# Driverless field robot for tree nurseries

**Who and why**
- We are a start-up. Growers lack hands to measure trunks and pull light tools along their rows.
- The first machines go to growers this season. Faults must be mendable in the yard.

**The product**
- A battery-driven, wheeled robot that finds its own way, carries a tool and measures trunks.

**Work**
- Payload 200 kg. Our tool hangers take two M10 screws, 70 mm apart; one hanger may carry it all.
- 6 km/h; drive power 2,560 W; 48 V, to suit our chargers.
- Laden, it climbs a short 20° bank and stays parked there without power.
- Six hours on a charge at 3 km/h, then back to work in minutes, without tools.
- It turns on the spot and moves sideways without scraping the soil.
- All four wheels stay down with one on a 200 mm bump.
- It passes over plants 400 mm high and 250 mm wide.
- 450 mm free between front and rear tyres, and 80 mm more for long tools.

**Sensors**
- Trunk camera at least 1.3 m up.
- Two satellite antennas (5/8-11 UNC thread), at least 0.8 m apart.
- Lidar with a level view all round, blind over 10° at most.

**Limits**
- Fits a van bay 2.0 m long, 1.25 m wide and 1.7 m high, wheels straight.
- At most 300 kg empty.
- Rain, mud and branches: IP54.
- Emergency stop to ISO 13850, within reach from every side.

**Making and money**
- 20 a year.
- Build cost up to €45,000 each; at most €10,000 for tooling in all.
- The maker is a machining and sheet-metal shop with a welder. It folds sheet up to 4 mm, or 5 mm on narrow strips, and two fitters build one machine at a time.

**Design reasoning**

I size everything at the brief's limits: 300 kg of robot and 200 kg of tool weigh 4.9 kN, or 1.23 kN a wheel. One hanger may carry the whole tool. With that hanger 295 mm from the middle, each wheel at its end gains 1,962 N × 0.295 / 1.06 / 2 = 270 N, so 1.5 kN is my wheel load on level ground. The 20° bank can put about 2 kN on a lower wheel, which the margins below have to cover. With a grip of 0.7, the ground can push a tyre 1.05 kN along or across.

### Keeping four wheels down

On a 200 mm bump, a rigid frame on springs has to twist by 50 mm at every corner. At the 14 N/mm that suits this weight, that takes 0.7 kN off two wheels, about all that an empty robot has on them. So I split the body lengthwise. Each half carries a front and a rear wheel and rocks on a common cross axle, 780 mm above ground. A balance bar with two tie rods holds the centre frame at the mean of the two angles, without a differential gearbox. Each half rocks ±7°, so the halves can differ by 14°, and one wheel can rise 1,060 × sin 14° = 256 mm.

The springs then have only weight and shocks to take. A single arm would tilt the steering axis as it swings, so each wheel hangs on two parallel links, 110 mm long with their pins 140 mm apart. From 8° down to 27° up, they give 65 mm of travel. Braking and weight together put (1,050 N × 0.71 m + 1,500 N × 0.15 m) / 0.14 m = 6.9 kN on the upper link and 8 kN on the lower one. That is 16 MPa in the polymer bushes at the lower link's outer end, and about 22 at its root, where the damper adds 3 kN. A side force twists both links and loads a bush harder, with 1,050 N × 0.78 m / 2 / 0.051 m = 8 kN or 31 MPa, so wear is to be tested. A crank on the lower link presses a coil-over damper that lies inside the beam, out of the mud. Seven coils of 7 mm wire on a 38 mm mean diameter give about 62 N/mm.

### A wheel that turns anywhere and lets plants past

Skid steering tears the soil, and steering one axle allows neither a turn on the spot nor a sideways move. All four wheels therefore steer: 55° for the turn, 90° for the sideways move, with ±95° of range and hard stops at ±98°. The axis passes through the tyre's middle, so drive force doesn't pull at the steering. Turning a standing tyre takes about 0.7 × 1,500 N × 0.204 m / √8 = 76 N m. A 1.2 N m motor through a 100:1 strain wave gear at 70 % gives 84, and I rate it at 80 with a 150 peak. The kingpin is 40 mm steel with a 25 mm bore. Side force bends it by 1,050 N × 0.67 m = 704 N m at the lower bearing, which makes 132 MPa.

A central motor would need a bevel drive through each kingpin. I put a motor in each hub instead: 4.3 N m × 25 × 0.94 = 101 N m, with a 320 N m peak, at 57 rpm. On a 560 mm tyre that is 6 km/h. One crossed roller bearing carries the hub, because there is no length for two. It sees 1,050 N × 0.28 m + 1,500 N × 0.023 m = 330 N m.

A fork would put a second leg outside the tyre, so each wheel hangs on one leg on its inboard side. The leg leans 17° away from the tyre. It is a 45 mm slab, pocketed for the wheel's driver board, with 14 mm side walls and a 6 mm back. At the top of the pocket it bends to about 60 MPa, a quarter of the 240 MPa at which 6061-T6 yields; fatigue at the cover's screw holes is to be worked out.

### Hanging the tool

The tool hangs from a solid 40 × 30 rail in the gap between the halves. With everything on one hanger, the rail bends over the axle block's end by 1,962 N × 0.124 m = 243 N m, or 41 MPa. The same load tips the centre frame by 579 N m. The bar takes that 188 mm from the axle as 3.1 kN, 1.5 kN a rod, and sees about 50 MPa. Above this rail only sensors need holding, so there I use slotted profile, on which brackets can be moved during the first season.

### Power, leads and stopping

Four 48 V, 24 Ah modules hold 4.6 kWh. Each has 65 cells of 21 × 70 mm and 5 Ah, 13 in series and five abreast. Laid across the case in six rows, they take 65 of some 70 places below the handle and the plunger's knob, and the electronics go in the free upper corner. One large pack would weigh 30 kg, too much for one person to lift in and out. These weigh about 7.5 kg each, and each slides out behind its own door with thumb latches and a hand plunger.

The steering range is limited, so a hose looped from pod to leg carries the leads and no slip ring is needed. A short conduit bridges the links, and two cable loops join the halves. A stop button stands on each steering pod, 0.93 m up. The stop circuit opens two contactors in series. Spring brakes in the hubs then close, and each holds 6 N m × 25 = 150 N m at its wheel.

### Building twenty

Cast legs and housings would need patterns, and their bores would still have to be machined. At 80 a year, under a €10,000 tooling limit, I mill them from 6061. Links and spindles are 7075, and pins and kingpins 42CrMo4. The half frames are laser-cut 5052, folded only where it is 4 mm or thinner, welded to a 6061 box beam. Hoods, bellies and doors are 2 mm sheet, and the narrow antenna and camera brackets are folded from 5 mm. The antenna caps must pass radio, so they are printed in PA12. All four corners are alike, and both halves use the same frame pieces, which keeps programs and spares few. Motors, gears, bearings, brakes, dampers and wheels are bought.

The fitters bolt up the centre frame and axle, then slide on the coated halves with most of their electrics. Batteries, hoods, bellies and the sensor frame follow. Pods, legs and hub motors are built on the bench and pinned to the links. Each finished corner then slides into its beam, shimmed so that the beam's walls hold the wheel's direction. The wheels come last. A corner comes out the same way for repair.

### Check against the brief

**Load and drive.** The payload isn't shown yet: the axle, shocks and the kingpin's fatigue are to be worked out, and the welds load-tested. Each hanger finds two M10 threads 70 mm apart. Speed is 6 km/h only on an unloaded tyre, so the motors' reserve is to be worked out; power is met at 4 × 640 = 2,560 W. The supply is 48 V, but the chargers must end at 13 × 4.2 = 54.6 V, which the buyer has yet to confirm. The 20° bank takes about 150 N m a wheel on soft ground. That is within the peak but above the lasting 100. With all the tool on the lower hanger, the upper wheels slip at 59 N m and the lower ones must give (600 − 2 × 59) / 2 = 240, while the peak lasts three seconds. So the climb isn't shown: motor heat is to be worked out and tested. With the tool shared by both hangers, the upper wheels slip before their brakes do, and the hold is 2 × 150 / 0.28 + 2 × 0.7 × 600 = 1.9 kN against 1.7 kN: met. With all of it on the lower one, the upper wheels keep only about 0.3 kN each and slip first. That leaves 2 × 150 / 0.28 + 2 × 0.7 × 300 = 1.5 kN, and the robot would roll away: missed. The brakes must grow to 10 N m, so that the lower pair alone holds 2 × 250 / 0.28 = 1.8 kN; their room and current are to be worked out, and the hold is to be tested.

**Endurance.** Six hours allow 770 W on average. I reckon 490 N of drag × 0.83 m/s / 0.8 + 160 W for electronics and brakes = 670 W at 3 km/h. Modules of 20 Ah would last 5.7 hours; these last 4 × 48 × 24 / 670 = 6.9 hours. At full weight this is met by new modules. Aged to 80 %, they would last 5.5 hours, so spare capacity is to be worked out, and the drag is to be tested; at full speed it would be about 3.9 hours. Changing modules without tools is met, and the open door beside the mast arm stays at least 25 mm below it at any rock.

**Ground.** The 200 mm bump is met by geometry, and so are turning on the spot and moving sideways once the wheels are set. A wheel that is steered while standing twists on the soil, so the mark it leaves is to be tested. Under the belly's hinges about 480 mm remains with the springs fully pressed, and about 325 mm between the legs: met. Between the tyres there is about 497 mm at the worst steering angle, and about 473 mm when the springs are fully pressed as well. Other holes in the sliders add 50 or 100 mm: met.

**Sensors.** The camera stands at 1.58 m and the antennas 944 mm apart on their 5/8-11 threads. The mast hides about 8° from the lidar. All are met.

**Size.** Length is 1.62 m, or 1.72 m at the longest setting. Width is about 1.1 m over the hose loops, and height 1.63 m over the camera's lead. All are met. My mass budget is 230 kg, but the estimate by pieces is 269 kg. That meets the 300 kg limit, with 31 kg left for stronger brakes and guards; the robot is to be weighed.

**Safety and weather.** The stop buttons are within reach from every side. The stop circuit and IP54 are to be tested.

**Money.** Neither figure is costed, so both must be priced before release. Milling, folding, printing, repeated corners and bought drives serve both.

**Weak spots.** With the whole tool at one end, less than 10 mm of upward spring travel is left there, and none on the 20° bank, so stiffer springs are to be worked out. The hose loops are the widest points and can catch branches, so that need is missed. Each needs a smooth guard, for which the van bay leaves about 75 mm a side; its clearance as the wheel steers is to be worked out. On posts of 205 mm, the hood at full rock would come within 3 mm of the mast arm, a pinch point that can crush a hand or forearm. The posts are therefore 385 mm long and the mast 330 mm, which leaves at least 120 mm under the arm and top rail, even over the isolator's handle and the antenna caps, but the camera may sway more, which is to be tested. The sensor leads hang free for about 250 mm between the top rail and the hood, where branches can catch them; they need a guard too. The steering has no brake, so whether its gear holds the wheels without power is to be worked out. Contactors and fuses are reached only with the belly or hood off, and the hood under the arm has to be lifted about 170 mm, of the 215 mm free there, and drawn out sideways. Mending in the yard is therefore to be tried on the first machine.

The model that follows doesn't yet have the stronger brakes, stiffer springs or guards for hoses and sensor leads. The brakes hold up its release, because people could be hurt without them.

design.py (build123d, millimetres) builds the pieces and their assembly, and ends with product, the parts list, where each made piece names the folder of its shop programs. Its other words: bodies: what moves as one, the first standing still; joins: how the copies of a body hold; joints: a tree, each at 0 in the pose drawn; stops: copies that meet at the end of a range; loops: pins that close a linkage; couples: gears, screws, belts and cables; rolls: how it runs on the floor; springs: their two ends; cables: drawn only; order: each copy with the way it comes from, and how far; show: about six seconds of the product at work; along: threaded on before the wire is fixed; bends: pressed aside as the other moves; carries: the load of its use; yearly: how many are made in a year; spec: the ratings, loads, sizes and flows of such a product; drives: what moves each axis; tools: tool points with their payload; tolerances: datums, sizes and fits that matter, by piece. Part 1 of 5:

FILE: design.py
"""Autonomous field robot for tree nurseries: four driven, steered and sprung wheels on two rocking halves, with a sensor frame between them."""

import math
from collections import defaultdict
from functools import cache

from build123d import *


UP, DOWN, RIGHT, LEFT, BACK, FRONT = (0, 0, 1), (0, 0, -1), (1, 0, 0), (-1, 0, 0), (0, 1, 0), (0, -1, 0)
ON, UNDER = (Align.CENTER, Align.CENTER, Align.MIN), (Align.CENTER, Align.CENTER, Align.MAX)
PITCH = {3: 0.5, 4: 0.7, 5: 0.8, 6: 1, 8: 1.25, 10: 1.5, 12: 1.75, 14: 1.5, 20: 1.5, 25: 1.5}  # M14, M20 and M25 are fine threads
CLEARANCE = {3: 3.4, 4: 4.5, 5: 5.5, 6: 6.6, 8: 9, 10: 11, 12: 13.5}
COUNTERBORE = {3: 6.5, 4: 8, 5: 9.5, 6: 11, 8: 14, 10: 17, 12: 20}
PILOT_PLAY, BOND_PLAY, CLOSE_PLAY, LEAD_IN = 0.06, 0.04, 0.02, 0.5
SHAFT_GRIP, HOUSING_GRIP, SEAL_GRIP = 0.02, 0.05, 0.25  # interference of pressed bearing rings, dowels, bushes and lip seals
SMALL_DOWEL_D, LEG_DOWEL_D, DOWEL_L, DOWEL_DEPTH, DOWEL_SLACK, CLOCKING_HOLE = 5, 6, 20, 12, 2, 5.2  # a dowel that only clocks a piloted piece stands in the wider hole
RUBBER_T, FOAM_T, FOAM_GAP, CORD, CORD_GAP = 1.5, 1.5, 1, 2, 1.5  # flat rubber, foam and O-rings, free and squeezed


def sin(degrees):
    return math.sin(math.radians(degrees))


def cos(degrees):
    return math.cos(math.radians(degrees))


def tan(degrees):
    return math.tan(math.radians(degrees))


def circle(d, count, start=0):
    """Evenly spaced spots on a pitch circle."""
    return [(d / 2 * cos(start + 360 * k / count), d / 2 * sin(start + 360 * k / count)) for k in range(count)]


def grid(xs, ys):
    return [(x, y) for x in xs for y in ys]


def both(*values):
    return [sign * v for v in values for sign in (1, -1)]


# ---------------------------------------------------------------- layout
WHEELBASE, TRACK, PAYLOAD = 1060, 750, 200
TYRE_D, TYRE_W = 560, 204  # 22 x 8-12
AXLE_Z, HEAD_Z, PIVOT_Z = TYRE_D / 2, 650, 780
ROCK, DROOP, BUMP, STEER, STEER_STOP = 7, 8, 27, 95, 98  # ranges in degrees
CORNERS = grid(both(1), both(1))

# ---------------------------------------------------------------- wheel and hub drive (z outboard from the tyre's middle, y up)
RIM_D, BEAD_D, RIM_W, RIM_T = 332, 304, 178, 3  # rim 12 x 7
LUG_DEPTH, LUG_PITCHES = 14, 18
STUDS, STUD_SIZE, WHEEL_PILOT_D = circle(140, 5, 18), 14, 94  # wheel fixing 5 x 140, pilot 94
HUB_D, HUB_LOBE_R, HUB_LOBE_T, HUB_FACE, HUB_NOSE, DISC_T = 180, 29, 12, 11, 21, 4
HUB_BACK, HUB_STEP, HUB_ROOM_D, HUB_REBATE_D, CLAMP_GAP, HUB_CORD_GAP = -35, -8.5, 131, 155.4, 0.3, 1.6
HUB_FLOOR, HUB_HOLLOW_D, CARRIER_D, CARRIER_PILOT_H = 4, 120, 70, 2.5
CARRIER_SCREWS = circle(54, 8, 10)
RING_SCREWS, RING_DOWEL = circle(165, 10), circle(165, 1, 18)
ROLLER_D, ROLLER_OD, ROLLER_BACK, ROLLER_FRONT = 120, 150, -31, -15  # crossed roller bearing 120 x 150 x 16
HUB_SEAL_D, HUB_SEAL_OD, HUB_SEAL_W, SEAL_RING_BACK = 125, 143, 7, -43
SEAL_LEAD_IN, MUD_SKIRT_T, MUD_SKIRT_L, MUD_GAP = 2, 3.5, 7, 1
CLAMP_D, CLAMP_BORE, CLAMP_T, CLAMP_SCREWS = 128, 80, 5, circle(110, 12, 15)
GEAR_D, GEAR_BORE, GEAR_BACK, GEAR_MIDDLE, GEAR_FRONT, SUN_D, STAGE_RATIO = 100, 78, -45, -31, -15.5, 19.5, 5  # two stages of 5:1
GEAR_DOWELS, GEAR_SCREWS = circle(91, 2), [spot for k, spot in enumerate(circle(91, 12)) if k % 6]
SPINDLE_D, SPINDLE_T, SPINDLE_SCREWS = 148, 9, circle(135, 6)
LEG_W = 150
HOUSING_BACK, HOUSING_FRONT, HOUSING_TOP, MOTOR_COVER_T, FOOT_Y = -112, -53, 100, 4, 58
WALL_BACK, WALL_FRONT, WIRING_D, CHANNEL_W, CHANNEL_END, MOTOR_LAND = -104, -95, 112, 24, 92, 5
WIRING_TOP, CHANNEL_START, CHANNEL_FLOOR, BRIDGE_W, BRIDGE_END, BRIDGE_T, BRIDGE_R = 47, 30, -99, 38, 68, 2, 6.5
MOTOR_COVER_TOP, DOME_D, DOME_H, DOME_R, COVER_SCREW_D = FOOT_Y - 2.5, 112, 8, 5, 135
DOME_WALL, DOME_ROOF = 4, 2.5
MOTOR_COVER_SCREWS = [spot for spot in circle(COVER_SCREW_D, 6, 30) if spot[1] < 0] + grid(both(COVER_SCREW_D / 2), [14, 49])
FOOT_SCREWS, FOOT_DOWELS = grid(both(30, 58), [80]), grid(both(44), [91])
HUB_STATOR_D, HUB_GAP_D, HUB_ROTOR_BORE, HUB_STATOR_L, HUB_ROTOR_L = 115, 88, 74, 39, 27  # frameless motor 115 x 25
BRAKE_D, BRAKE_L, BRAKE_PACK, BRAKE_SCREWS, RELEASE_HOLES = 64, 26, 9, circle(56, 3, 30), circle(56, 2, 60)
STATOR_LEAD, BRAKE_LEAD = (0, 49), (-24, 0)
BALL_D, BALL_OD, BALL_W, BALL_SHOULDER, BALL_LIP = 15, 28, 7, 19, 23  # sealed bearing 6902
BALL_SEAT = BALL_D + SHAFT_GRIP / 2
SUN_BORE, SUN_FLATS, SUN_BACK, SUN_FRONT, BRAKE_FLATS = 12, 10, -48, -38, 16
ENCODER_D, ENCODER_H, ENCODER_SCREWS, MAGNET_D, MAGNET_H = 44, 6, circle(37, 2, 90), 6, 3

# ---------------------------------------------------------------- leg (origin on the steering axis at the head's top face, y outboard)
HEAD_T, LEG_LEAN, LEG_T, LEG_INNER, COVER_T = 53, 17, 45, -94, 3
KNEE_R, KNEE_COVER_END, ANKLE_Z, ANKLE_R, INSTEP_Z = 12, -98, -272, 22, -246
LEG_OUTER = LEG_INNER - LEG_T / cos(LEG_LEAN)
LEG_FOAM_T, LEG_FOAM_GAP = 2, 1.2  # the gasket, free and with the cover flush with the leg's foot
LEG_COVER_L, KNEE_FLAT, LEG_SKIN = 205, 43, LEG_FOAM_GAP + COVER_T
LEG_COVER_SCREWS, KNEE_COVER_SCREWS = grid(both(66), [-22, -78, -134, -190]), grid(both(66), [22])
KNEE_SCREWS, KNEE_DOWELS, KNEE_SCREW_SEAT = grid(both(41, 61), [-116]), grid(both(51), [-129]), -26
SCRAPER_SCREWS = grid(both(51), [-22])  # threads for a mud scraper on the wheel's side
LEG_POCKET_W, LEG_POCKET_TOP, LEG_POCKET_END, LEG_POCKET_DEPTH, DUCT_W, DUCT_DEPTH = 122, -38, -197, 39, 56, 26
LEG_BOARD_AT, LEG_BOSS_D, LEG_BOSS_H, PAD_T = (-8, -106), 7, 5, 1
LEG_GLAND, FITTING_SIZE, FITTING_D, FITTING_L, HOSE_D = (-64, -28), 20, 30, 26, 21  # conduit fitting M20 x 1.5
FOOT_DUCT_D, FOOT_DUCT_RISE = 16, 35
BLADE = Pos(0, LEG_OUTER, -HEAD_T) * Rot(90 - LEG_LEAN, 0, 0)  # the leg's cover face: y up along it, z inboard
HUB = Plane((0, 0, AXLE_Z - HEAD_Z), x_dir=LEFT, z_dir=BACK).location

# ---------------------------------------------------------------- steering pod (same origin, x away from the beam)
POD_D, SHELL_T, SEAM = 150, 2.5, 0.9
FOOT_RING_Z, SHELL_Z, LIGHT_Z, COLLAR_Z, LID_Z, LID_T = 2, 15, 208, 222, 238, 4
POD_BORE, SPIGOT_H, TIE_SCREWS = 139, 3, circle(128, 6, 30)
TIE_SEAL_CORD, TIE_SEAL_D, TIE_SEAL_DEPTH = 1, 5.6, 3.4  # O-ring 4 x 1 on the plain shank of each tie screw
KINGPIN_D, KINGPIN_FLANGE_D, KINGPIN_FLANGE_T, KINGPIN_SCREWS = 40, 98, 12, circle(76, 6)
KINGPIN_BORE, KINGPIN_BORE_END = 25, 80
TAPER_OD, TAPER_W, TAPER_LOW, TAPER_HIGH = 68, 19, 12, 70  # bearing 32008
POD_SEAL_D, POD_SEAL_OD, POD_SEAL_W = 50, 65, 8
BARREL_D, BARREL_TOP, WAIST_D, WAIST_TOP, CHAMBER_Z = 112, 140, 96, 111, 99
FOOT_RING_SCREWS, CAN_SCREWS, CAN_DOWEL, CAN_DOWEL_DEPTH = grid(both(36), both(20)), circle(102, 6), circle(102, 1, 30), 7
STOP_PIN_R, STOP_PIN_D, STOP_GROOVE_W = 64, 10, 12
KINGPIN_TOP_D, KINGPIN_TOP, KINGPIN_RELIEF_D, RING_ENCODER_SCREWS, FLUTE_D = 38, 106, 37, circle(76, 3), 14
FLEX_SCREWS, FLEX_BORE, FLEX_PILOT_H = circle(30, 8), 20, 2.5  # flexspline size 25
SPLINE_D, SPLINE_T, FLEX_D, SPLINE_SCREWS, WAVE_BORE, WAVE_Z, STEER_RATIO = 85, 10, 63, circle(75, 16), 14, 128, 100  # strain wave gear size 25
SPLINE_TOP, SPLINE_SEAT, CAN_SEAT, CAN_SPIGOT_D = 143, SPLINE_D + CLOSE_PLAY, 150, 66
CAN_D, CAN_FLANGE_T, CAN_FLOOR, CAN_TOP, SHIELD_SCREWS = 86, 7, 153, 187, circle(77, 3, 60)
POD_STATOR_D, POD_GAP_D, POD_ROTOR_BORE, POD_STATOR_L, POD_ROTOR_L = 69, 50, 42, 30, 20  # frameless motor 70 x 18
SHIELD_D, SHIELD_T, SHIELD_BOSS_H, POD_STATOR_LEAD = 138, 8, 9, (28.5, 0)
KNUCKLE_W, KNUCKLE_STEP, KNUCKLE_GLAND = 74, -122, (-98, 125)
KNUCKLE_POCKET_W, KNUCKLE_POCKET_Z, KNUCKLE_POCKET_X, KNUCKLE_PLATE_T, CONDUIT_Z, POD_INLET_Z = 52, (88, 172), -83, 4, 145, 158
INLET_SIZE, INLET_D, INLET_THREAD_L, CONDUIT_D = 25, 35, 11, 25  # conduit fitting M25 x 1.5
CORES = {"leg supply": (7, 0, -4.5), "pod supply": (5, 2.7, 4.8), "leg bus": (4, 6, -0.4), "pod bus": (4, -6, 0.2), "stop": (3.5, -3, 5.2)}  # diameter and place of each cable in the conduit
KNUCKLE_PLATE_SCREWS, KNUCKLE_LAND = grid(both(22), [80, 180]), 4
BUTTON_HOLE, BUTTON_D, BUTTON_H = 22.3, 36, 42  # panel hole for 22 mm controls
KEYWAY_W, KEYWAY_SPAN, LUG_H = 3.2, 24.1, 1.8  # its keyway to IEC 60947-5-1

# ---------------------------------------------------------------- suspension (origin on the lower link's root pin)
LINK_L, LINK_RISE, LINK_REACH = 110, 140, 150
ROOT_X, ROOT_Z = WHEELBASE / 2 - LINK_REACH - LINK_L, PIVOT_Z - LINK_RISE / 2
LUG_W, EAR_R, LINK_GAP, LINK_W, LINK_R, LINK_CORNER = 67, 22, 69.3, 92, 25, 13
LINK_WEB, LINK_WEB_T, CRANK_FOOT = (32, 78), 20, 70
PIN_D, PIN_HEAD_D, PIN_HEAD_T, BUSH_D, BUSH_L = 16, 22, 3, 18, 17
CRANK, CRANK_R, CRANK_W, EYE_W, EYE_D, EYE_BORE = (32, 52), 13, 33.6, 16, 24, 10
DAMPER_L, SPRING_START, SPRING_D, SPRING_WIRE, SPRING_L, SPRING_FREE, SPRING_COILS = 184, 34, 45, 7, 118, 127, 7
ANCHOR = (CRANK[0] - DAMPER_L, CRANK[1])
SLIDER_BACK, SLIDER_WINDOW, SLIDER_MOUTH_W, FORK_W, FORK_ROOT = -170, (-135, -34, 21, 116), 52, 30, -24
SHIM_T, SHIM_ENDS, SLIDER_REBATE, FLOOR_SCREW_Y, CONDUIT_END, BOLT_WAY_D = 1.5, (SLIDER_BACK + 2, -32), 3, 20, -50, 19
SETTING_HOLES, SETTING_SCREWS = [-60 - 25 * k for k in range(5)], [-60, -110]  # wheelbase 1060, 1110 or 1160
LINK_COVER_W, LINK_COVER_T, LINK_COVER_END, LINK_COVER_H, LINK_COVER_CORNER = 110, 3, 29, 44, 23

# ---------------------------------------------------------------- half frame and shells (origin in the middle of the pivot axis)
BEAM_L, BEAM_H, BEAM_W, BEAM_WALL = 480, 150, 80, 5
BEAM_IN, BEAM_OUT = (TRACK - BEAM_W) / 2, (TRACK + BEAM_W) / 2
HATCH_X, HATCH_L, HATCH_H, HATCH_R, HATCH_T, HATCH_SINK, HATCH_SCREWS = 141, 176, 108, 14, 1.5, 0.5, grid(both(69), both(37))
BOSS_D, BOSS_T, BOSS_NOSE_D, BOSS_NOSE_L, BOSS_SCREWS = 80, 8, 36, 28, circle(64, 4, 15)
HALF_L, HALF_IN, HALF_OUT, HALF_CORNER, BAND_H, FRAME_T, TRIM_W, TRIM_H = 930, 35, 262, 114, 170, 4, 7, 6
SLEEVE_D, SLEEVE_BORE, SLEEVE_IN, SPACER_W, SPACER_H, HARNESS_X, HARNESS_Z, HARNESS_HOLE = 80, 66, 248, 80, 100, 195, 28, 30
AXLE_D, AXLE_END_D, INNER_BALL, OUTER_BALL = 45, 30, (68, 32, 25), (47, 22, 18)  # spherical plain bearings GE45 and GE30: D, B and C of ISO 12240-1
INNER_SEAT_DEPTH, OUTER_SEAT_DEPTH = (sum(ball[1:]) / 2 for ball in (INNER_BALL, OUTER_BALL))
AXLE_END, AXLE_SEAT = BEAM_OUT - BEAM_WALL, 64
PIVOT_FLANGE_D, PIVOT_FLANGE_T, PIVOT_BODY_D, PIVOT_SCREWS = 118, 6, 82, circle(102, 6, 30)
ROCK_PIN_X, ROCK_PIN_D, ROCK_PIN_L, STOP_PLATE_T = -190, 16, 65, 10
ROD_L, BALL_L, ROD_BALL_D, ROD_HEAD_D, ROD_HEAD_W = 85, 16, 22.2, 32, 12  # rod ends M12 to ISO 12240-4, series K
ROD_PIN_D, ROD_PIN_HEAD_D, ROD_GAP, CHEEK_T, ROD_SLIDE = 12, 18, BALL_L + 0.4, 5, 34  # each ball lies between two cheeks
CLIPS = {12: (23, 1.3), 9: (18.5, 1.1)}  # DIN 6799, by its groove: outside and thickness
BAR_X, BAR_T, BAR_H, BAR_HUB_D, BAR_HUB, BAR_REACH, BAR_FORK, BAR_BOLT_L = 172, ROD_GAP + 2 * CHEEK_T, 28, 36, 33, 130, 22, 60
ROD_X, BAR_BOLT_HEAD = BAR_X + BAR_HUB / 2, BAR_X + BAR_HUB + 1.2
BAR_WINDOW = (ROD_X - BAR_T / 2 - 6, ROD_X + BAR_T / 2 + 6, -36, 36)
BULKHEAD_X, BULKHEAD_TOP, BATTERY_L, BATTERY_W, BATTERY_H, BATTERY_CHAMFER = 152, 206, 300, 90, 160, 8
RACK_T, RACK_W, RACK_FOOT, RACK_H, RACK_LIP, RACK_FLARE = 2, 93, 30, 126, 16, 15
ANCHOR_FOOT, ANCHOR_TOPS, ANCHOR_EDGE, ANCHOR_BACK, ANCHOR_BELLY = -59, (-40, -30), 22, (110, 178), (100, 185)
BRACE_FOOT, BRACE_NECK, BRACE_CROTCH, BRACE_SEAM, BRACE_R, BEAD_ROOM = 50, 58, 50, 35, 16, 6
SPACER_X = BULKHEAD_X + SPACER_W / 2  # its inner wall stands on the bulkhead's edge
MODULES = [Pos(0, 142, 55), Pos(0, 46, -181) * Rot(-90, 0, 0)]  # one module stands under the hood, one lies in the belly
RACKS = [MODULES[0], MODULES[1] * Pos(0, (BATTERY_W - RACK_W) / 2, 0)]  # the lying one rests on its rack's lower wall
DOCK_Z, DOCK_HOLE, DOCK_SCREWS, BATTERY_DRAW = 16, 16, both(15), 180
PLUNGER_Z, PLUNGER_STROKE, PLUNGER_WALL, PLUNGER_SLOT, KNOB_ROOM = 138, 9, 10, (14, 8), (70, 72, 37)
PLUNGER_X = PLUNGER_WALL - BATTERY_L / 2
BAYS, BAY_SCREWS, CROSS_HOLE = [*both(275, 395), 107], both(35), (214, 32)
BUSBAR, FUSE_BOX, TERMINAL_STRIP, UNIT_FOOT, UNIT_FOOT_T = (130, 30, 36), (130, 84, 39), (104, 38, 30), 12, 6  # length, width and height
BUSBAR_STUDS = [-36, -12, 12, 36]
BULKHEAD_UNITS = {  # size, middle as y and z of the half, and turn
    "plus": (BUSBAR, (142, 110), 0), "minus": (BUSBAR, (142, 152), 0), "fuses": (FUSE_BOX, (141, -166), 0), "signals": (TERMINAL_STRIP, (172, 2), 90)}
SHELL_H, SHELL_LEAN, SHELL_SHEET, SHELL_BEND, SKIRT, SKIRT_PLAY = 235, 18, 2, 2, (62, 93), 1.5
SHELL_SLOT, RIVET_NUT_D, RIVET_NUT_L = (9, 6), 7, 11.5
SHELL_SCREW_Z, END_SCREW_Y, HOOP_Z, HOOP_D, HOOP_REACH = 75, 60, 46, 14, 588
END_COVER_Y, END_COVER_W, END_COVER_H, END_COVER_R = 107, 66, 84, 14
DOOR_L, DOOR_IN, DOOR_LOW, DOOR_LAP, DOOR_R, GASKET_T, GASKET_FREE, DOOR_SWING = 360, 82, 118, 10, 16, 2, 3, 100
HINGE_X, HINGE_Y, HINGE_LIFT, LATCH_X, LATCH_UP = 120, 79, 9, 152, 24
LATCH_D, LATCH_FLATS, PANEL_PLAY = 16, 14, 0.3  # double-D cut-out of a quarter-turn latch
CAP_X, CAP_Y, CAP_CORNER, CAP_H, CAP_WALL, CAP_SEAM = (205, 372), (58, 160), 56, 44, 3, 38
CAP_SCREWS = [(214, 67), (214, 151), (312, 151), (363, 67)]
CAP_SCREW_SINK, CAP_VENTS, VENT_D = 2, grid([312, 340], [20]), 22
CAP_HOLE, CAP_HOLE_D = (280, 105), 20
ISOLATOR, KEY_SWITCH, START_BUTTON, DECK_GLAND, PUCK = (324, 112), (298, 168), (250, 168), (-60, 60), (286, 112)
ISOLATOR_PEGS, PEG_D = grid([0], both(20)), 6
DECK_GLAND_H, DECK_CABLE_D, DECK_CABLES, DECK_SLACK = 26, 4.5, circle(6.8, 3, 120), 24

# ---------------------------------------------------------------- centre frame and sensors
PROFILE, RAIL_L, TOP_RAIL_Z = 40, 870, 1250  # slotted profile 40 x 40, slot 8; the rail's height keeps hands safe over a rocking hood
SLOT_W, SLOT_LIP, SLOT_DEPTH, CORE_D = 8.2, 4.3, 12.2, 6.8
POST_X, DECK_Z = (RAIL_L - PROFILE) / 2, TOP_RAIL_Z + PROFILE / 2
BLOCK_X, BLOCK_H, BLOCK_SCREWS, LOW_RAIL_H = (ROCK_PIN_X - 22, BAR_X - 1), 70, both(45, 110), 30
LOW_RAIL_Z = PIVOT_Z + BLOCK_H / 2
RAIL_END_DEPTH = 10  # of the M8 hole in each end
TOOL_THREADS = both(260, 330)  # M10, for the hangers of an implement, or for eyes to lash and tow by
POST_L = TOP_RAIL_Z - PROFILE / 2 - LOW_RAIL_Z - LOW_RAIL_H
MAST_X, MAST_Y, MAST_L, ARM_L, CAMERA_Z = 230, -355, 330, 396, 1582
LIDAR_D, LIDAR_H, LIDAR_POST_L, LIDAR_PLATE_T, LIDAR_SCREWS = 109, 81, 108, 6, circle(88, 3, 90)
ANTENNA_X, ANTENNA_D, BRACKET_Z, BRACKET_T, STALK_D, STALK_L = 472, 152, 1222, 5, 22, 82
ANTENNA_THREAD = (15.875, 2.309)  # 5/8-11 UNC
GUSSET_SCREW, BRACKET_SCREWS, CAMERA_REACH = 24, [24, 48], 34
BOXES, WHIP_X = {"Receiver box": (-150, 140), "Lidar interface box": (-332, 84)}, 105

# ---------------------------------------------------------------- boards
DRIVER_EDGES, DRIVER_HOLES, BOARD_T = (-50, 50, -32, 32), grid(both(46), both(28)), 1.6
DRIVER_SOCKETS = {"supply": (-43, 13), "bus": (-44, -10), "motor": (44, 12), "encoder": (44, -12), "output": (26, -27), "aux": (-18, -27)}
WHEEL_DRIVER_EDGES, WHEEL_DRIVER_HOLES = (-65, 49, -32, 52), grid([-44, 45], [-28, 48])
WHEEL_DRIVER_SOCKETS = {**DRIVER_SOCKETS, "supply": (-56.5, -17), "motor": (-2.5, 41)}
MOTOR_SOCKET_PEGS = grid(both(5.7), [6.4])  # Mega-Fit header, six ways


# ================================================================ ways of modelling
def outline(plane, *points):
    """A flat outline; a third number rounds that corner."""
    if sum(a[0] * b[1] - b[0] * a[1] for a, b in zip(points, points[1:] + points[:1])) < 0:
        points = points[::-1]
    with BuildSketch(plane) as sketch:
        Polygon(*[p[:2] for p in points], align=None)
        for x, y, radius in (p for p in points if len(p) > 2):
            fillet(sketch.vertices().sort_by_distance((x, y, 0))[0], radius)
    return sketch.sketch


def panel(plane, x0, x1, y0, y1, radius=0):
    return outline(plane, *[(x, y, radius) if radius else (x, y) for x, y in ((x0, y0), (x1, y0), (x1, y1), (x0, y1))])


def half_section(*points):
    """Diameter and height of each corner of a round piece; a third number chamfers it."""
    spots, cut = [Vector(p[0] / 2, p[1]) for p in points], []
    for k, (point, spot) in enumerate(zip(points, spots)):
        sides = [spots[k - 1], spots[(k + 1) % len(spots)]] if len(point) > 2 else []
        cut += [spot + (side - spot).normalized() * point[2] for side in sides] or [spot]
    return outline(Plane.XZ, *[(v.X, v.Y) for v in cut])


def across_x(x):
    """The y-z plane at x."""
    return Plane.YZ.offset(x)


def across_y(y):
    """The x-z plane at y; it faces -y."""
    return Plane.XZ.offset(-y)


def level(z):
    return Plane.XY.offset(z)


def at_z(spots, z):
    return [(x, y, z) for x, y in spots]


def at_y(spots, y):
    return [(x, y, z) for x, z in spots]


def at_x(spots, x):
    return [(x, y, z) for y, z in spots]


def seats(points, out=UP):
    """A place at each point, with its z along out."""
    return [Plane(point, z_dir=out).location for point in points]


def posts(points, out, d, height):
    with Locations(*seats(points, out)):
        Cylinder(d / 2, height, align=ON)


def drill(points, out, d, depth):
    with Locations(*seats(points, out)):
        Cylinder(d / 2, depth, align=UNDER, mode=Mode.SUBTRACT)


def tap(points, out, size, depth):
    """A blind thread, with its core hole three pitches deeper."""
    drill(points, out, size, depth)
    drill(points, out, round(size - PITCH[size], 1), depth + 3 * PITCH[size])


def sink(points, out, d, bore):
    with Locations(*seats(points, out)):
        Cone(bore / 2, d / 2, (d - bore) / 2, align=UNDER, mode=Mode.SUBTRACT)


def countersink(points, out, size, depth):
    drill(points, out, CLEARANCE[size], depth)
    sink(points, out, 2.24 * size + 0.1, CLEARANCE[size])


def counterbore(points, out, size, seat, depth):
    drill(points, out, CLEARANCE[size], depth)
    drill(points, out, COUNTERBORE[size], seat)


def seat_bore(points, out, d, depth):
    """A bore with its lead-in."""
    drill(points, out, d, depth)
    sink(points, out, d + 2 * LEAD_IN, d)


def dowel_slots(plane, spots, d):
    """Each holds a dowel across x, and leaves it free along x."""
    with BuildSketch(plane) as sketch:
        with Locations(*spots):
            SlotOverall(d + DOWEL_SLACK, d + CLOSE_PLAY)
    return sketch.sketch


def arc_slot(plane, radius, start, sweep, width):
    with BuildSketch(plane) as sketch:
        SlotArc(CenterArc((0, 0), radius, start, sweep, mode=Mode.PRIVATE), width)
    return sketch.sketch


def hexagon(plane, flats):
    with BuildSketch(plane) as sketch:
        RegularPolygon(flats / 2, 6, major_radius=False)
    return sketch.sketch


def flatted(plane, d, *flats):
    """A circle with flats at these distances along x."""
    with BuildSketch(plane) as sketch:
        Circle(d / 2)
        with Locations(*[(f + math.copysign(d / 2, f), 0) for f in flats]):
            Rectangle(d, d, mode=Mode.SUBTRACT)
    return sketch.sketch


@cache
def turned(*points):
    """A plain round standard part."""
    with BuildPart() as part:
        revolve(half_section(*points), Axis.Z)
    return part.part


def tube(bore, d, z0, z1):
    return turned((bore, z0), (d, z0), (d, z1), (bore, z1))


# ================================================================ standard fasteners
@cache
def cap_screw(d, length):
    head = {3: 5.5, 4: 7, 5: 8.5, 6: 10, 8: 13, 10: 16, 12: 18}[d]
    with BuildPart() as part:
        revolve(half_section((0, -length), (d, -length, 0.4), (d, 0), (head, 0), (head, d, d / 10), (0, d)), Axis.Z)
        extrude(hexagon(level(d), 0.8 * d), -0.55 * d, mode=Mode.SUBTRACT)
    return part.part


@cache
def button_screw(d, length):
    head, high = {3: 5.7, 4: 7.6, 5: 9.5, 6: 10.5, 8: 14}[d], 0.55 * d
    with BuildPart() as part:
        revolve(half_section((0, -length), (d, -length, 0.4), (d, 0), (head, 0), (head, 0.2 * high), (0.8 * head, 0.65 * high), (0.45 * head, high), (0, high)), Axis.Z)
        extrude(hexagon(level(high), 0.6 * d), -0.7 * high, mode=Mode.SUBTRACT)
    return part.part


@cache
def sunk_screw(d, length):
    with BuildPart() as part:
        revolve(half_section((0, -length), (d, -length, 0.4), (d, -0.62 * d), (2.24 * d, 0), (0, 0)), Axis.Z)
        extrude(hexagon(level(0), 0.6 * d), -0.45 * d, mode=Mode.SUBTRACT)
    return part.part


@cache
def shoulder_screw(d, length, thread, thread_length):
    head, high = {10: (16, 7), 16: (24, 11)}[d]
    with BuildPart() as part:
        end = -length - thread_length
        revolve(half_section((0, end), (thread, end, 0.5), (thread, -length), (d - 0.04, -length), (d - 0.04, 0), (head, 0), (head, high, 0.6), (0, high)), Axis.Z)
        extrude(hexagon(level(high), d / 2), -0.4 * d, mode=Mode.SUBTRACT)
    return part.part


@cache
def o_ring(bore, cord=CORD):
    with BuildPart() as part:
        Torus((bore + cord) / 2, cord / 2)
    return part.part


@cache
def nut(d, flats, height):
    with BuildPart() as part:
        extrude(hexagon(level(0), flats), height)
        drill([(0, 0, height)], UP, d, height)
    return part.part


CLINCH = {4: (5.4, 7.9, 2), 5: (6.4, 8.7, 2), 6: (8.7, 11, 4)}  # hole, body, height


def clinch_nut(d):
    hole, body, high = CLINCH[d]
    return turned((d, -0.9), (hole, -0.9), (hole, 0), (body, 0), (body, high), (d, high))


def dowel(d, length):
    return turned((0, 0), (d, 0, d / 10), (d, length, d / 10), (0, length))


def make_rivet_nut():
    """As set in a shell's skirt. Its flange bridges the play to the band."""
    bulge = -SHELL_SHEET - 1.6
    return turned((5, -RIVET_NUT_L), (RIVET_NUT_D, -RIVET_NUT_L), (RIVET_NUT_D, bulge), (9, bulge, 0.6), (9, -SHELL_SHEET), (RIVET_NUT_D, -SHELL_SHEET), (RIVET_NUT_D, 0),
                  (11, 0), (11, SKIRT_PLAY, 1), (5.6, SKIRT_PLAY), (5.6, -4), (5, -4))


@cache
def circlip(groove):
    d, thick = CLIPS[groove]
    throat, mouth = 0.44 * groove, d / 2 + 0.5
    with BuildPart() as part:
        Cylinder(d / 2, thick, align=ON)
        drill([(0, 0, thick)], UP, groove, thick)
        extrude(outline(level(0), (0, throat), (groove / 3, throat), (mouth, 1.5 * throat), (mouth, -1.5 * throat), (groove / 3, -throat), (0, -throat)), thick, mode=Mode.SUBTRACT)
    return part.part


@cache
def conduit_fitting(size=FITTING_SIZE, d=FITTING_D, hose=HOSE_D, thread_length=9):
    bore = size - 5
    with BuildPart() as part:
        revolve(half_section((bore, -thread_length), (size, -thread_length), (size, 0), (d - 2, 0), (d - 2, FITTING_L, 1.5), (hose + 1, FITTING_L), (hose + 1, 8), (bore, 8)), Axis.Z)
        extrude(hexagon(level(0), d - 1), 5)
        drill([(0, 0, 5)], UP, bore, 5)
    return part.part


@cache
def make_knuckle_gland():
    with BuildPart() as part:  # its insert closes round each cable, so that nothing runs from the conduit into the pod
        add(conduit_fitting(INLET_SIZE, INLET_D, CONDUIT_D, INLET_THREAD_L))
        posts([(0, 0, 0)], UP, INLET_SIZE, 8)
        for d, u, v in CORES.values():
            drill([(u, v, 8)], UP, d + 0.1, 8)
    return part.part


@cache
def make_deck_gland():
    with BuildPart() as part:
        revolve(half_section((15, -9), (FITTING_SIZE, -9), (FITTING_SIZE, 0), (24, 0), (24, DECK_GLAND_H, 3), (0, DECK_GLAND_H), (0, 12), (15, 12)), Axis.Z)
        drill(at_z(DECK_CABLES, DECK_GLAND_H), UP, DECK_CABLE_D + 0.1, DECK_GLAND_H)
    return part.part


def keyway(plane, play=0):
    """Keeps a 22 mm control from turning in its hole; with play, the control's lug."""
    return panel(plane, play - KEYWAY_W / 2, KEYWAY_W / 2 - play, 0, KEYWAY_SPAN - BUTTON_HOLE / 2 - 2 * play)


def control_holes(points, depth):
    drill(points, UP, BUTTON_HOLE, depth)
    for spot in points:
        extrude(keyway(Plane(spot)), -depth, mode=Mode.SUBTRACT)


@cache
def control(*points):
    """The round body of a 22 mm control, with its lug."""
    with BuildPart() as part:
        revolve(half_section(*points), Axis.Z)
        extrude(keyway(level(0), 0.1), -LUG_H)
    return part.part


def make_lip_seal(shaft, d, width):
    return turned((shaft + 3, 0), (d + SEAL_GRIP, 0), (d + SEAL_GRIP, width), (d - 4, width), (d - 4, 2), (shaft + 5, 2), (shaft + 4, width - 1), (shaft, width - 2), (shaft + 2, 2))


def make_grommet(hole, wall):
    return turned((hole - 4, -wall - 2), (hole + 1, -wall - 2, 0.8), (hole + 1, -wall), (hole, -wall), (hole, 0), (hole + 6, 0), (hole + 6, 2, 1), (hole - 4, 2, 1))


def make_blanking_plug():
    return turned((0, -9), (FITTING_SIZE, -9), (FITTING_SIZE, 0), (27, 0), (27, 2.5, 1), (0, 2.5))


# ================================================================ wheel
@cache
def make_tyre():
    crown, bead = TYRE_D - 2 * LUG_DEPTH, RIM_W / 2
    outside = [(BEAD_D, bead - 14), (BEAD_D, bead), (RIM_D - 12, bead), (RIM_D + 1, bead + 6), (RIM_D + 16, bead + 9), (400, TYRE_W / 2 - 2), (446, TYRE_W / 2 - 3), (490, 88), (516, 68), (crown - 2, 38)]
    inside = [(crown - 22, 38), (496, 66), (476, 81), (444, 91), (400, 92), (350, 88)]
    blocks = [  # round the tyre and across it, for one pitch of one side
        [(-16, 3), (6, -4), (20, 8), (17, 28), (-2, 33), (-19, 20)],
        [(26, 41), (46, 28), (62, 42), (60, 60), (40, 66), (25, 58)],
        [(-18, 46), (4, 42), (15, 58), (12, 84), (20, 112), (-16, 112), (-22, 82)],
        [(32, 77), (58, 75), (62, 88), (54, 112), (36, 112)]]
    envelope = [(450, TYRE_W / 2 - 8), (456, TYRE_W / 2), (506, 94), (536, 80), (TYRE_D - 6, 50), (TYRE_D, 14)]
    with BuildPart() as lugs:
        for side, turn in ((1, 0), (-1, 180 / LUG_PITCHES)):
            for block in blocks:
                extrude(outline(Plane(Rot(0, 0, turn) * across_x(TYRE_D / 2 + 1).location), *[(u, side * v) for u, v in block]), -70)
        revolve(half_section(*envelope, *[(d, -z) for d, z in envelope[::-1]], (490, -78), (crown - 12, -38), (crown - 12, 38), (490, 78)).rotate(Axis.Z, 180), Axis.Z, mode=Mode.INTERSECT)
    with BuildPart() as part:
        revolve(half_section(*outside, *[(d, -z) for d, z in outside[::-1]], *[(d, -z) for d, z in inside[::-1]], *inside), Axis.Z)
        add([lugs.part.rotate(Axis.Z, 360 * k / LUG_PITCHES, transform=True) for k in range(LUG_PITCHES)])
    return part.part


@cache
def make_rim():
    bead, well = RIM_W / 2, 252
    tyre_side = [(RIM_D, bead + 14), (RIM_D, bead + 6), (RIM_D - 12, bead), (BEAD_D, bead), (BEAD_D, 64), (282, 54), (280, 38), (well, 27)]
    open_side = [(well - 2 * RIM_T, 29), (274, 40), (276, 56), (BEAD_D - 2 * RIM_T, 66), (BEAD_D - 2 * RIM_T, bead + 1), (BEAD_D, bead + RIM_T), (RIM_D - 14, bead + RIM_T), (RIM_D - 2 * RIM_T, bead + 8), (RIM_D - 2 * RIM_T, bead + 14)]
    with BuildPart() as part:
        revolve(half_section(*tyre_side, *[(d, -z) for d, z in tyre_side[::-1]], *[(d, -z) for d, z in open_side[::-1]], *open_side), Axis.Z)
        revolve(half_section((WHEEL_PILOT_D, HUB_FACE), (well - 4, HUB_FACE), (well - 4, 26), (well - 12, 26), (well - 18, HUB_FACE + DISC_T), (WHEEL_PILOT_D, HUB_FACE + DISC_T)), Axis.Z)
        drill(at_z(STUDS, HUB_FACE + DISC_T), UP, STUD_SIZE + 2, DISC_T)
        drill([VALVE.position + VALVE.z_axis.direction * 8], VALVE.z_axis.direction, 8, 14)
    return part.part


VALVE = Rot(0, 0, 235) * Pos(131, 0, 33.5) * Rot(0, -38, 0)


def make_valve():
    return turned((0, -4), (8, -4), (8, 22), (10, 22), (10, 32, 1), (0, 32))


@cache
def make_wheel_nut():
    with BuildPart() as part:
        revolve(half_section((0, 0), (25, 0), (25, 6, 2), (18.5, 6), (18.5, 34, 4), (0, 34)), Axis.Z)
        extrude(hexagon(level(6), 19), 18)
        drill([(0, 0, 0)], DOWN, STUD_SIZE, 24)
    return part.part


@cache
def make_wheel_hub():
    lobe, seat, rebate = HUB_FACE - HUB_LOBE_T, ROLLER_OD + 0.03, HUB_BACK - CLAMP_GAP + HUB_CORD_GAP
    with BuildPart() as part:
        revolve(half_section(
            (0, HUB_NOSE), (WHEEL_PILOT_D - 0.2, HUB_NOSE, 1), (WHEEL_PILOT_D - 0.2, HUB_FACE), (HUB_D, HUB_FACE), (HUB_D, HUB_BACK, 1), (HUB_REBATE_D, HUB_BACK), (HUB_REBATE_D, rebate),
            (seat, rebate, LEAD_IN), (seat, ROLLER_FRONT), (ROLLER_OD - 12, ROLLER_FRONT), (ROLLER_OD - 12, ROLLER_FRONT + 1), (HUB_ROOM_D, ROLLER_FRONT + 1), (HUB_ROOM_D, HUB_STEP), (HUB_HOLLOW_D, HUB_STEP),
            (HUB_HOLLOW_D, HUB_FLOOR - CARRIER_PILOT_H), (CARRIER_D + CLOSE_PLAY, HUB_FLOOR - CARRIER_PILOT_H, LEAD_IN), (CARRIER_D + CLOSE_PLAY, HUB_FLOOR), (0, HUB_FLOOR)), Axis.Z)
        with BuildSketch(level(lobe)) as flange:
            Circle(HUB_D / 2)
            with Locations(*STUDS):
                Circle(HUB_LOBE_R)
            fillet([v for v in flange.vertices() if abs(math.hypot(v.X, v.Y) - HUB_D / 2) < 0.01 and min(math.dist((v.X, v.Y), s) for s in STUDS) < HUB_LOBE_R + 0.01], 12)
            Circle(HUB_ROOM_D / 2, mode=Mode.SUBTRACT)
        extrude(amount=HUB_LOBE_T)
        drill(at_z(STUDS, HUB_FACE), UP, STUD_SIZE, 17)
        drill(at_z(STUDS, HUB_FACE), UP, STUD_SIZE - PITCH[STUD_SIZE], HUB_FACE - ROLLER_FRONT)
        counterbore(at_z(CARRIER_SCREWS, HUB_NOSE), UP, 8, 8.5, HUB_NOSE - HUB_FLOOR)
        counterbore(at_z(RING_SCREWS, HUB_FACE), UP, 6, 18.5, HUB_FACE - HUB_BACK)
        drill(at_z(RING_DOWEL, HUB_BACK), DOWN, CLOCKING_HOLE, 14)
    return part.part


@cache
def make_seal_ring():
    front, seal, hem = HUB_BACK - CLAMP_GAP, SEAL_RING_BACK + HUB_SEAL_W, SEAL_RING_BACK - MUD_SKIRT_L
    inner, outer = SPINDLE_D + 2 * MUD_GAP, SPINDLE_D + 2 * (MUD_GAP + MUD_SKIRT_T)
    with BuildPart() as part:  # its spigot clamps the bearing's outer ring in the hub; its skirt runs round the spindle's flange and throws mud off before the seal
        revolve(half_section(
            (HUB_SEAL_OD, SEAL_RING_BACK, LEAD_IN), (inner, SEAL_RING_BACK), (inner, hem, LEAD_IN), (outer, hem, LEAD_IN), (outer, SEAL_RING_BACK),
            (HUB_D, SEAL_RING_BACK, 1), (HUB_D, front), (ROLLER_OD - PILOT_PLAY, front), (ROLLER_OD - PILOT_PLAY, ROLLER_BACK, LEAD_IN),
            (ROLLER_OD - 12, ROLLER_BACK), (ROLLER_OD - 12, seal), (HUB_SEAL_OD, seal)), Axis.Z)
        drill(at_z(RING_SCREWS, front), UP, 6, front - SEAL_RING_BACK)
        drill(at_z(RING_DOWEL, front), UP, SMALL_DOWEL_D - SHAFT_GRIP, front - SEAL_RING_BACK)
    return part.part


@cache
def make_clamp_ring():
    with BuildPart() as part:
        Cylinder(CLAMP_D / 2, CLAMP_T, align=ON)
        drill([(0, 0, CLAMP_T)], UP, CLAMP_BORE, CLAMP_T)
        countersink(at_z(CLAMP_SCREWS, CLAMP_T), UP, 5, CLAMP_T)
    return part.part


SPINDLE_BACK, SPINDLE_FLANGE, SPINDLE_END, SPINDLE_SPIGOT_D = HOUSING_FRONT - 2.5, HOUSING_FRONT + SPINDLE_T, ROLLER_FRONT - CLAMP_GAP, HUB_STATOR_D - CLOSE_PLAY


@cache
def make_spindle():
    with BuildPart() as part:
        revolve(half_section(
            (BALL_OD, SPINDLE_BACK, LEAD_IN), (SPINDLE_SPIGOT_D, SPINDLE_BACK, LEAD_IN), (SPINDLE_SPIGOT_D, HOUSING_FRONT), (SPINDLE_D, HOUSING_FRONT), (SPINDLE_D, SPINDLE_FLANGE, LEAD_IN),
            (ROLLER_D, SPINDLE_FLANGE), (ROLLER_D, SPINDLE_END, LEAD_IN), (GEAR_D + PILOT_PLAY, SPINDLE_END, LEAD_IN), (GEAR_D + PILOT_PLAY, GEAR_BACK),
            (BALL_LIP, GEAR_BACK), (BALL_LIP, SPINDLE_BACK + BALL_W), (BALL_OD, SPINDLE_BACK + BALL_W)), Axis.Z)
        drill(at_z(SPINDLE_SCREWS, SPINDLE_FLANGE), UP, 6, SPINDLE_T)
        counterbore(at_z(GEAR_SCREWS, SPINDLE_BACK), DOWN, 5, 5.5, GEAR_BACK - SPINDLE_BACK)
        extrude(dowel_slots(level(SPINDLE_BACK), GEAR_DOWELS, SMALL_DOWEL_D), GEAR_BACK - SPINDLE_BACK, mode=Mode.SUBTRACT)  # they take the ring's torque, the bore centres it
        tap(at_z(CLAMP_SCREWS, SPINDLE_END), UP, 5, 12)
    return part.part


@cache
def make_seal_sleeve():
    bore = ROLLER_D + BOND_PLAY
    with BuildPart() as part:  # the hub seal's track, hardened and plunge-ground; the bearing's inner ring clamps it on to the spindle's flange
        revolve(half_section((bore, SPINDLE_FLANGE, LEAD_IN), (HUB_SEAL_D, SPINDLE_FLANGE), (HUB_SEAL_D, ROLLER_BACK - SEAL_LEAD_IN), (HUB_SEAL_D - 2 * LEAD_IN, ROLLER_BACK), (bore, ROLLER_BACK)), Axis.Z)
    return part.part


@cache
def make_ring_gear():
    with BuildPart() as part:
        revolve(half_section((GEAR_BORE, GEAR_BACK), (GEAR_D, GEAR_BACK, LEAD_IN), (GEAR_D, GEAR_FRONT), (GEAR_BORE, GEAR_FRONT)), Axis.Z)
        drill(at_z(GEAR_SCREWS, GEAR_BACK), DOWN, 5, 14)
        drill(at_z(GEAR_DOWELS, GEAR_BACK), DOWN, SMALL_DOWEL_D - SHAFT_GRIP, DOWEL_L / 2)
    return part.part


ORBIT_D, SUN_ROOM_D = GEAR_BORE - 0.2, SUN_D + 0.2


@cache
def make_first_stage():
    with BuildPart() as part:  # three planets 7 wide on a floating carrier, which bears the second sun
        revolve(half_section(
            (SUN_ROOM_D, GEAR_BACK + 0.2), (ORBIT_D, GEAR_BACK + 0.2), (ORBIT_D, GEAR_MIDDLE), (SUN_D, GEAR_MIDDLE), (SUN_D, GEAR_FRONT), (0, GEAR_FRONT), (0, SUN_FRONT + 1), (SUN_ROOM_D, SUN_FRONT + 1)), Axis.Z)
    return part.part


@cache
def make_planet_carrier():
    with BuildPart() as part:  # three planets 15 wide, and the output flange in front of them
        revolve(half_section(
            (SUN_ROOM_D, GEAR_MIDDLE + 0.2), (ORBIT_D, GEAR_MIDDLE + 0.2), (ORBIT_D, GEAR_FRONT), (CARRIER_D, GEAR_FRONT), (CARRIER_D, HUB_FLOOR, LEAD_IN), (38, HUB_FLOOR), (38, GEAR_FRONT + 5),
            (0, GEAR_FRONT + 5), (0, GEAR_FRONT + 0.5), (SUN_ROOM_D, GEAR_FRONT + 0.5)), Axis.Z)
        drill(at_z(CARRIER_SCREWS, HUB_FLOOR), UP, 8, 18)
    return part.part


@cache
def make_sun_gear():
    with BuildPart() as part:
        posts([(0, 0, SUN_BACK)], UP, SUN_D, SUN_FRONT - SUN_BACK)
        extrude(flatted(level(SUN_BACK), SUN_BORE, *both(SUN_FLATS / 2)), SUN_FRONT - SUN_BACK, mode=Mode.SUBTRACT)
    return part.part


HUB_ROTOR_Z = WALL_FRONT + (HUB_STATOR_L - HUB_ROTOR_L) / 2
BELL_END, BELL_WEB, BELL_BORE, ROTOR_TAIL = HUB_ROTOR_Z + HUB_ROTOR_L, -67, 68, WALL_BACK + 1
BRAKE_FLAT_END = WALL_FRONT + BRAKE_L + 1


@cache
def make_rotor_shaft():
    with BuildPart() as part:  # austenitic steel, which leaves the field of the encoder's magnet alone
        revolve(half_section(
            (0, ROTOR_TAIL + MAGNET_H), (MAGNET_D + 0.1, ROTOR_TAIL + MAGNET_H), (MAGNET_D + 0.1, ROTOR_TAIL), (BALL_SEAT, ROTOR_TAIL, LEAD_IN), (BALL_SEAT, WALL_FRONT), (BALL_SHOULDER, WALL_FRONT), (BALL_SHOULDER, HUB_ROTOR_Z),
            (HUB_ROTOR_BORE - PILOT_PLAY, HUB_ROTOR_Z, LEAD_IN), (HUB_ROTOR_BORE - PILOT_PLAY, BELL_END), (HUB_ROTOR_BORE + 4, BELL_END), (HUB_ROTOR_BORE + 4, BELL_END + 2), (BALL_SHOULDER, BELL_END + 2),
            (BALL_SHOULDER, SPINDLE_BACK), (BALL_SEAT, SPINDLE_BACK), (BALL_SEAT, SUN_BACK, LEAD_IN), (SUN_BORE - BOND_PLAY, SUN_BACK), (SUN_BORE - BOND_PLAY, SUN_FRONT, LEAD_IN), (0, SUN_FRONT)), Axis.Z)
        with BuildSketch(level(HUB_ROTOR_Z)):  # the bell's room for the brake
            Circle(BELL_BORE / 2)
            Circle(BALL_SHOULDER / 2, mode=Mode.SUBTRACT)
        extrude(amount=BELL_WEB - HUB_ROTOR_Z, mode=Mode.SUBTRACT)
        for x in both(BRAKE_FLATS / 2):  # flats for the brake disc
            extrude(panel(level(WALL_FRONT), x, x * 1.5, -8, 8), BRAKE_FLAT_END - WALL_FRONT, mode=Mode.SUBTRACT)
        for x in both((SUN_FLATS - BOND_PLAY) / 2):  # flats for the sun gear
            extrude(panel(level(SUN_BACK), x, x * 1.5, -5, 5), SUN_FRONT - SUN_BACK, mode=Mode.SUBTRACT)
    return part.part

@cache
def make_brake():
    room = BRAKE_L - 2 - BRAKE_PACK
    with BuildPart() as part:
        revolve(half_section((22, 0), (BRAKE_D, 0), (BRAKE_D, BRAKE_L), (22, BRAKE_L), (22, BRAKE_L - 2), (50, BRAKE_L - 2), (50, room), (22, room)), Axis.Z)
        drill(at_z(BRAKE_SCREWS, 0), DOWN, 4, 10)
        drill(at_z(RELEASE_HOLES, 0), DOWN, CLEARANCE[4], 11)  # two M4 screws draw the armature off, for towing
    return part.part


@cache
def make_brake_disc():
    with BuildPart() as part:
        posts([(0, 0, BRAKE_L - 2.2)], DOWN, 49, BRAKE_PACK - 0.4)
        extrude(flatted(level(0), BALL_SHOULDER + 0.2, *both(BRAKE_FLATS / 2 + 0.05)), BRAKE_L, mode=Mode.SUBTRACT)
    return part.part


@cache
def make_motor_encoder():
    with BuildPart() as part:
        revolve(half_section((0, 1), (20, 1), (20, 0), (ENCODER_D, 0), (ENCODER_D, 3), (30, 3), (30, ENCODER_H), (0, ENCODER_H)), Axis.Z)
        drill(at_z(ENCODER_SCREWS, 3), UP, CLEARANCE[3], 3)
    return part.part


def round_bottomed(plane, top, corner=0, width=LEG_W):
    """The hub motor's outline: a half round under a square top."""
    with BuildSketch(plane) as sketch:
        Circle(width / 2)
        split(bisect_by=Plane.XZ)
        add(outline(Plane.XY, (-width / 2, 0), (width / 2, 0), *[(x, top, corner) if corner else (x, top) for x in both(width / 2)]))
    return sketch.sketch


def wiring_room(plane, land=0):
    """The room for the encoder and the leads; it ends well inside the cover's upper edge."""
    with BuildSketch(plane) as sketch:
        Circle(WIRING_D / 2 + land)
        add(panel(Plane.XY, -LEG_W, LEG_W, -LEG_W, WIRING_TOP + land), mode=Mode.INTERSECT)
        fillet(vertices().group_by(Axis.Y)[-1], 15 + land)
    return sketch.sketch


def lead_channel(plane, start=CHANNEL_START):
    """From the room for the leads to the duct in the leg's foot."""
    with BuildSketch(plane) as sketch:
        with Locations((0, (CHANNEL_START + CHANNEL_END) / 2)):
            SlotOverall(CHANNEL_END - CHANNEL_START, CHANNEL_W, rotation=90)
        add(panel(Plane.XY, -LEG_W, LEG_W, start, LEG_W), mode=Mode.INTERSECT)
    return sketch.sketch


def gasket_seat(plane, play=0):
    half = BRIDGE_W / 2 + 3 - play
    with BuildSketch(plane) as sketch:
        add(wiring_room(Plane.XY, MOTOR_LAND - play))
        add(panel(Plane.XY, -half, half, 0, CHANNEL_END + MOTOR_LAND - play, 12 - play))
    return sketch.sketch


def bridge_plan(plane, start, play=0):
    half, end = BRIDGE_W / 2 - play, BRIDGE_END - play
    return outline(plane, (-half, start), (half, start), (half, end, BRIDGE_R), (-half, end, BRIDGE_R))


@cache
def make_motor_housing():
    length = HOUSING_FRONT - HOUSING_BACK
    with BuildPart() as part:
        extrude(round_bottomed(level(HOUSING_BACK), HOUSING_TOP, 3), length)
        seat_bore([(0, 0, HOUSING_FRONT)], UP, HUB_STATOR_D, HOUSING_FRONT - WALL_FRONT)
        seat_bore([(0, 0, WALL_FRONT)], UP, BALL_OD, BALL_W + 0.3)
        drill([(0, 0, WALL_FRONT)], UP, BALL_LIP, WALL_FRONT - WALL_BACK)
        extrude(gasket_seat(level(HOUSING_BACK)), FOAM_GAP, mode=Mode.SUBTRACT)
        extrude(bridge_plan(level(HOUSING_BACK), CHANNEL_START), FOAM_GAP + BRIDGE_T, mode=Mode.SUBTRACT)
        extrude(wiring_room(level(HOUSING_BACK)), WALL_BACK - HOUSING_BACK, mode=Mode.SUBTRACT)
        extrude(lead_channel(level(HOUSING_BACK)), CHANNEL_FLOOR - HOUSING_BACK, mode=Mode.SUBTRACT)
        drill(at_z([STATOR_LEAD], WALL_BACK), DOWN, 16, WALL_FRONT - WALL_BACK)
        drill(at_z([BRAKE_LEAD], WALL_BACK), DOWN, 9, WALL_FRONT - WALL_BACK)
        drill(at_z(BRAKE_SCREWS + RELEASE_HOLES, WALL_BACK), DOWN, CLEARANCE[4], WALL_FRONT - WALL_BACK)
        drill(at_z(ENCODER_SCREWS, WALL_BACK), DOWN, 3, WALL_FRONT - WALL_BACK)
        counterbore(at_z(SPINDLE_SCREWS, HOUSING_BACK), DOWN, 6, length - 26.5, length)
        counterbore(at_z(FOOT_SCREWS, HOUSING_FRONT), UP, 10, length - 32, length)
        drill(at_z(FOOT_DOWELS[:1], HOUSING_BACK), DOWN, LEG_DOWEL_D + CLOSE_PLAY, DOWEL_DEPTH)
        extrude(dowel_slots(level(HOUSING_BACK), FOOT_DOWELS[1:], LEG_DOWEL_D), DOWEL_DEPTH, mode=Mode.SUBTRACT)
        tap(at_z(MOTOR_COVER_SCREWS, HOUSING_BACK), DOWN, 4, 8)
    return part.part


@cache
def make_channel_bridge():
    with BuildPart() as part:  # bonded over the leads' channel, it backs the gasket behind the slit between the cover and the leg's foot
        extrude(bridge_plan(level(0), WIRING_TOP, 0.2), BRIDGE_T)
    return part.part


@cache
def make_motor_gasket():
    with BuildPart() as part:  # two closed rings: the cover squeezes one, the leg's foot the other
        extrude(gasket_seat(level(0), 0.3), -FOAM_T)
        extrude(wiring_room(level(0)), -FOAM_T, mode=Mode.SUBTRACT)
        extrude(lead_channel(level(0), BRIDGE_END), -FOAM_T, mode=Mode.SUBTRACT)
    return part.part


@cache
def make_motor_cover():
    height = MOTOR_COVER_T + DOME_H
    with BuildPart() as part:
        extrude(round_bottomed(level(0), MOTOR_COVER_TOP, 2), -MOTOR_COVER_T)
        extrude(round_bottomed(level(0), MOTOR_COVER_TOP, width=DOME_D), -height)
        fillet([edge for edge in part.faces().sort_by(Axis.Z)[0].edges() if edge.center().Y < MOTOR_COVER_TOP - 1], DOME_R)
        extrude(wiring_room(level(0), -DOME_WALL), DOME_ROOF - height, mode=Mode.SUBTRACT)
        countersink(at_z(MOTOR_COVER_SCREWS, -MOTOR_COVER_T), DOWN, 4, MOTOR_COVER_T)
    return part.part


# ================================================================ leg
def leg_face(z, lift=0):
    """y of the leg's cover seat at that height, or of a face that much further inboard."""
    return LEG_OUTER + (z + HEAD_T) * tan(LEG_LEAN) - lift / cos(LEG_LEAN)


def in_blade(points):
    return [tuple((BLADE.inverse() * Pos(p)).position) for p in points]


FOOT_POINTS, FOOT_DOWEL_POINTS = ([tuple((HUB * Pos(x, y, HOUSING_BACK)).position) for x, y in spots] for spots in (FOOT_SCREWS, FOOT_DOWELS))
LEG_BOARD = Pos(*LEG_BOARD_AT, LEG_BOSS_H - LEG_POCKET_DEPTH) * Rot(0, 0, 180)
COOLED = (-26, 34, 8, 28)  # the patch of the driver board under its transistors
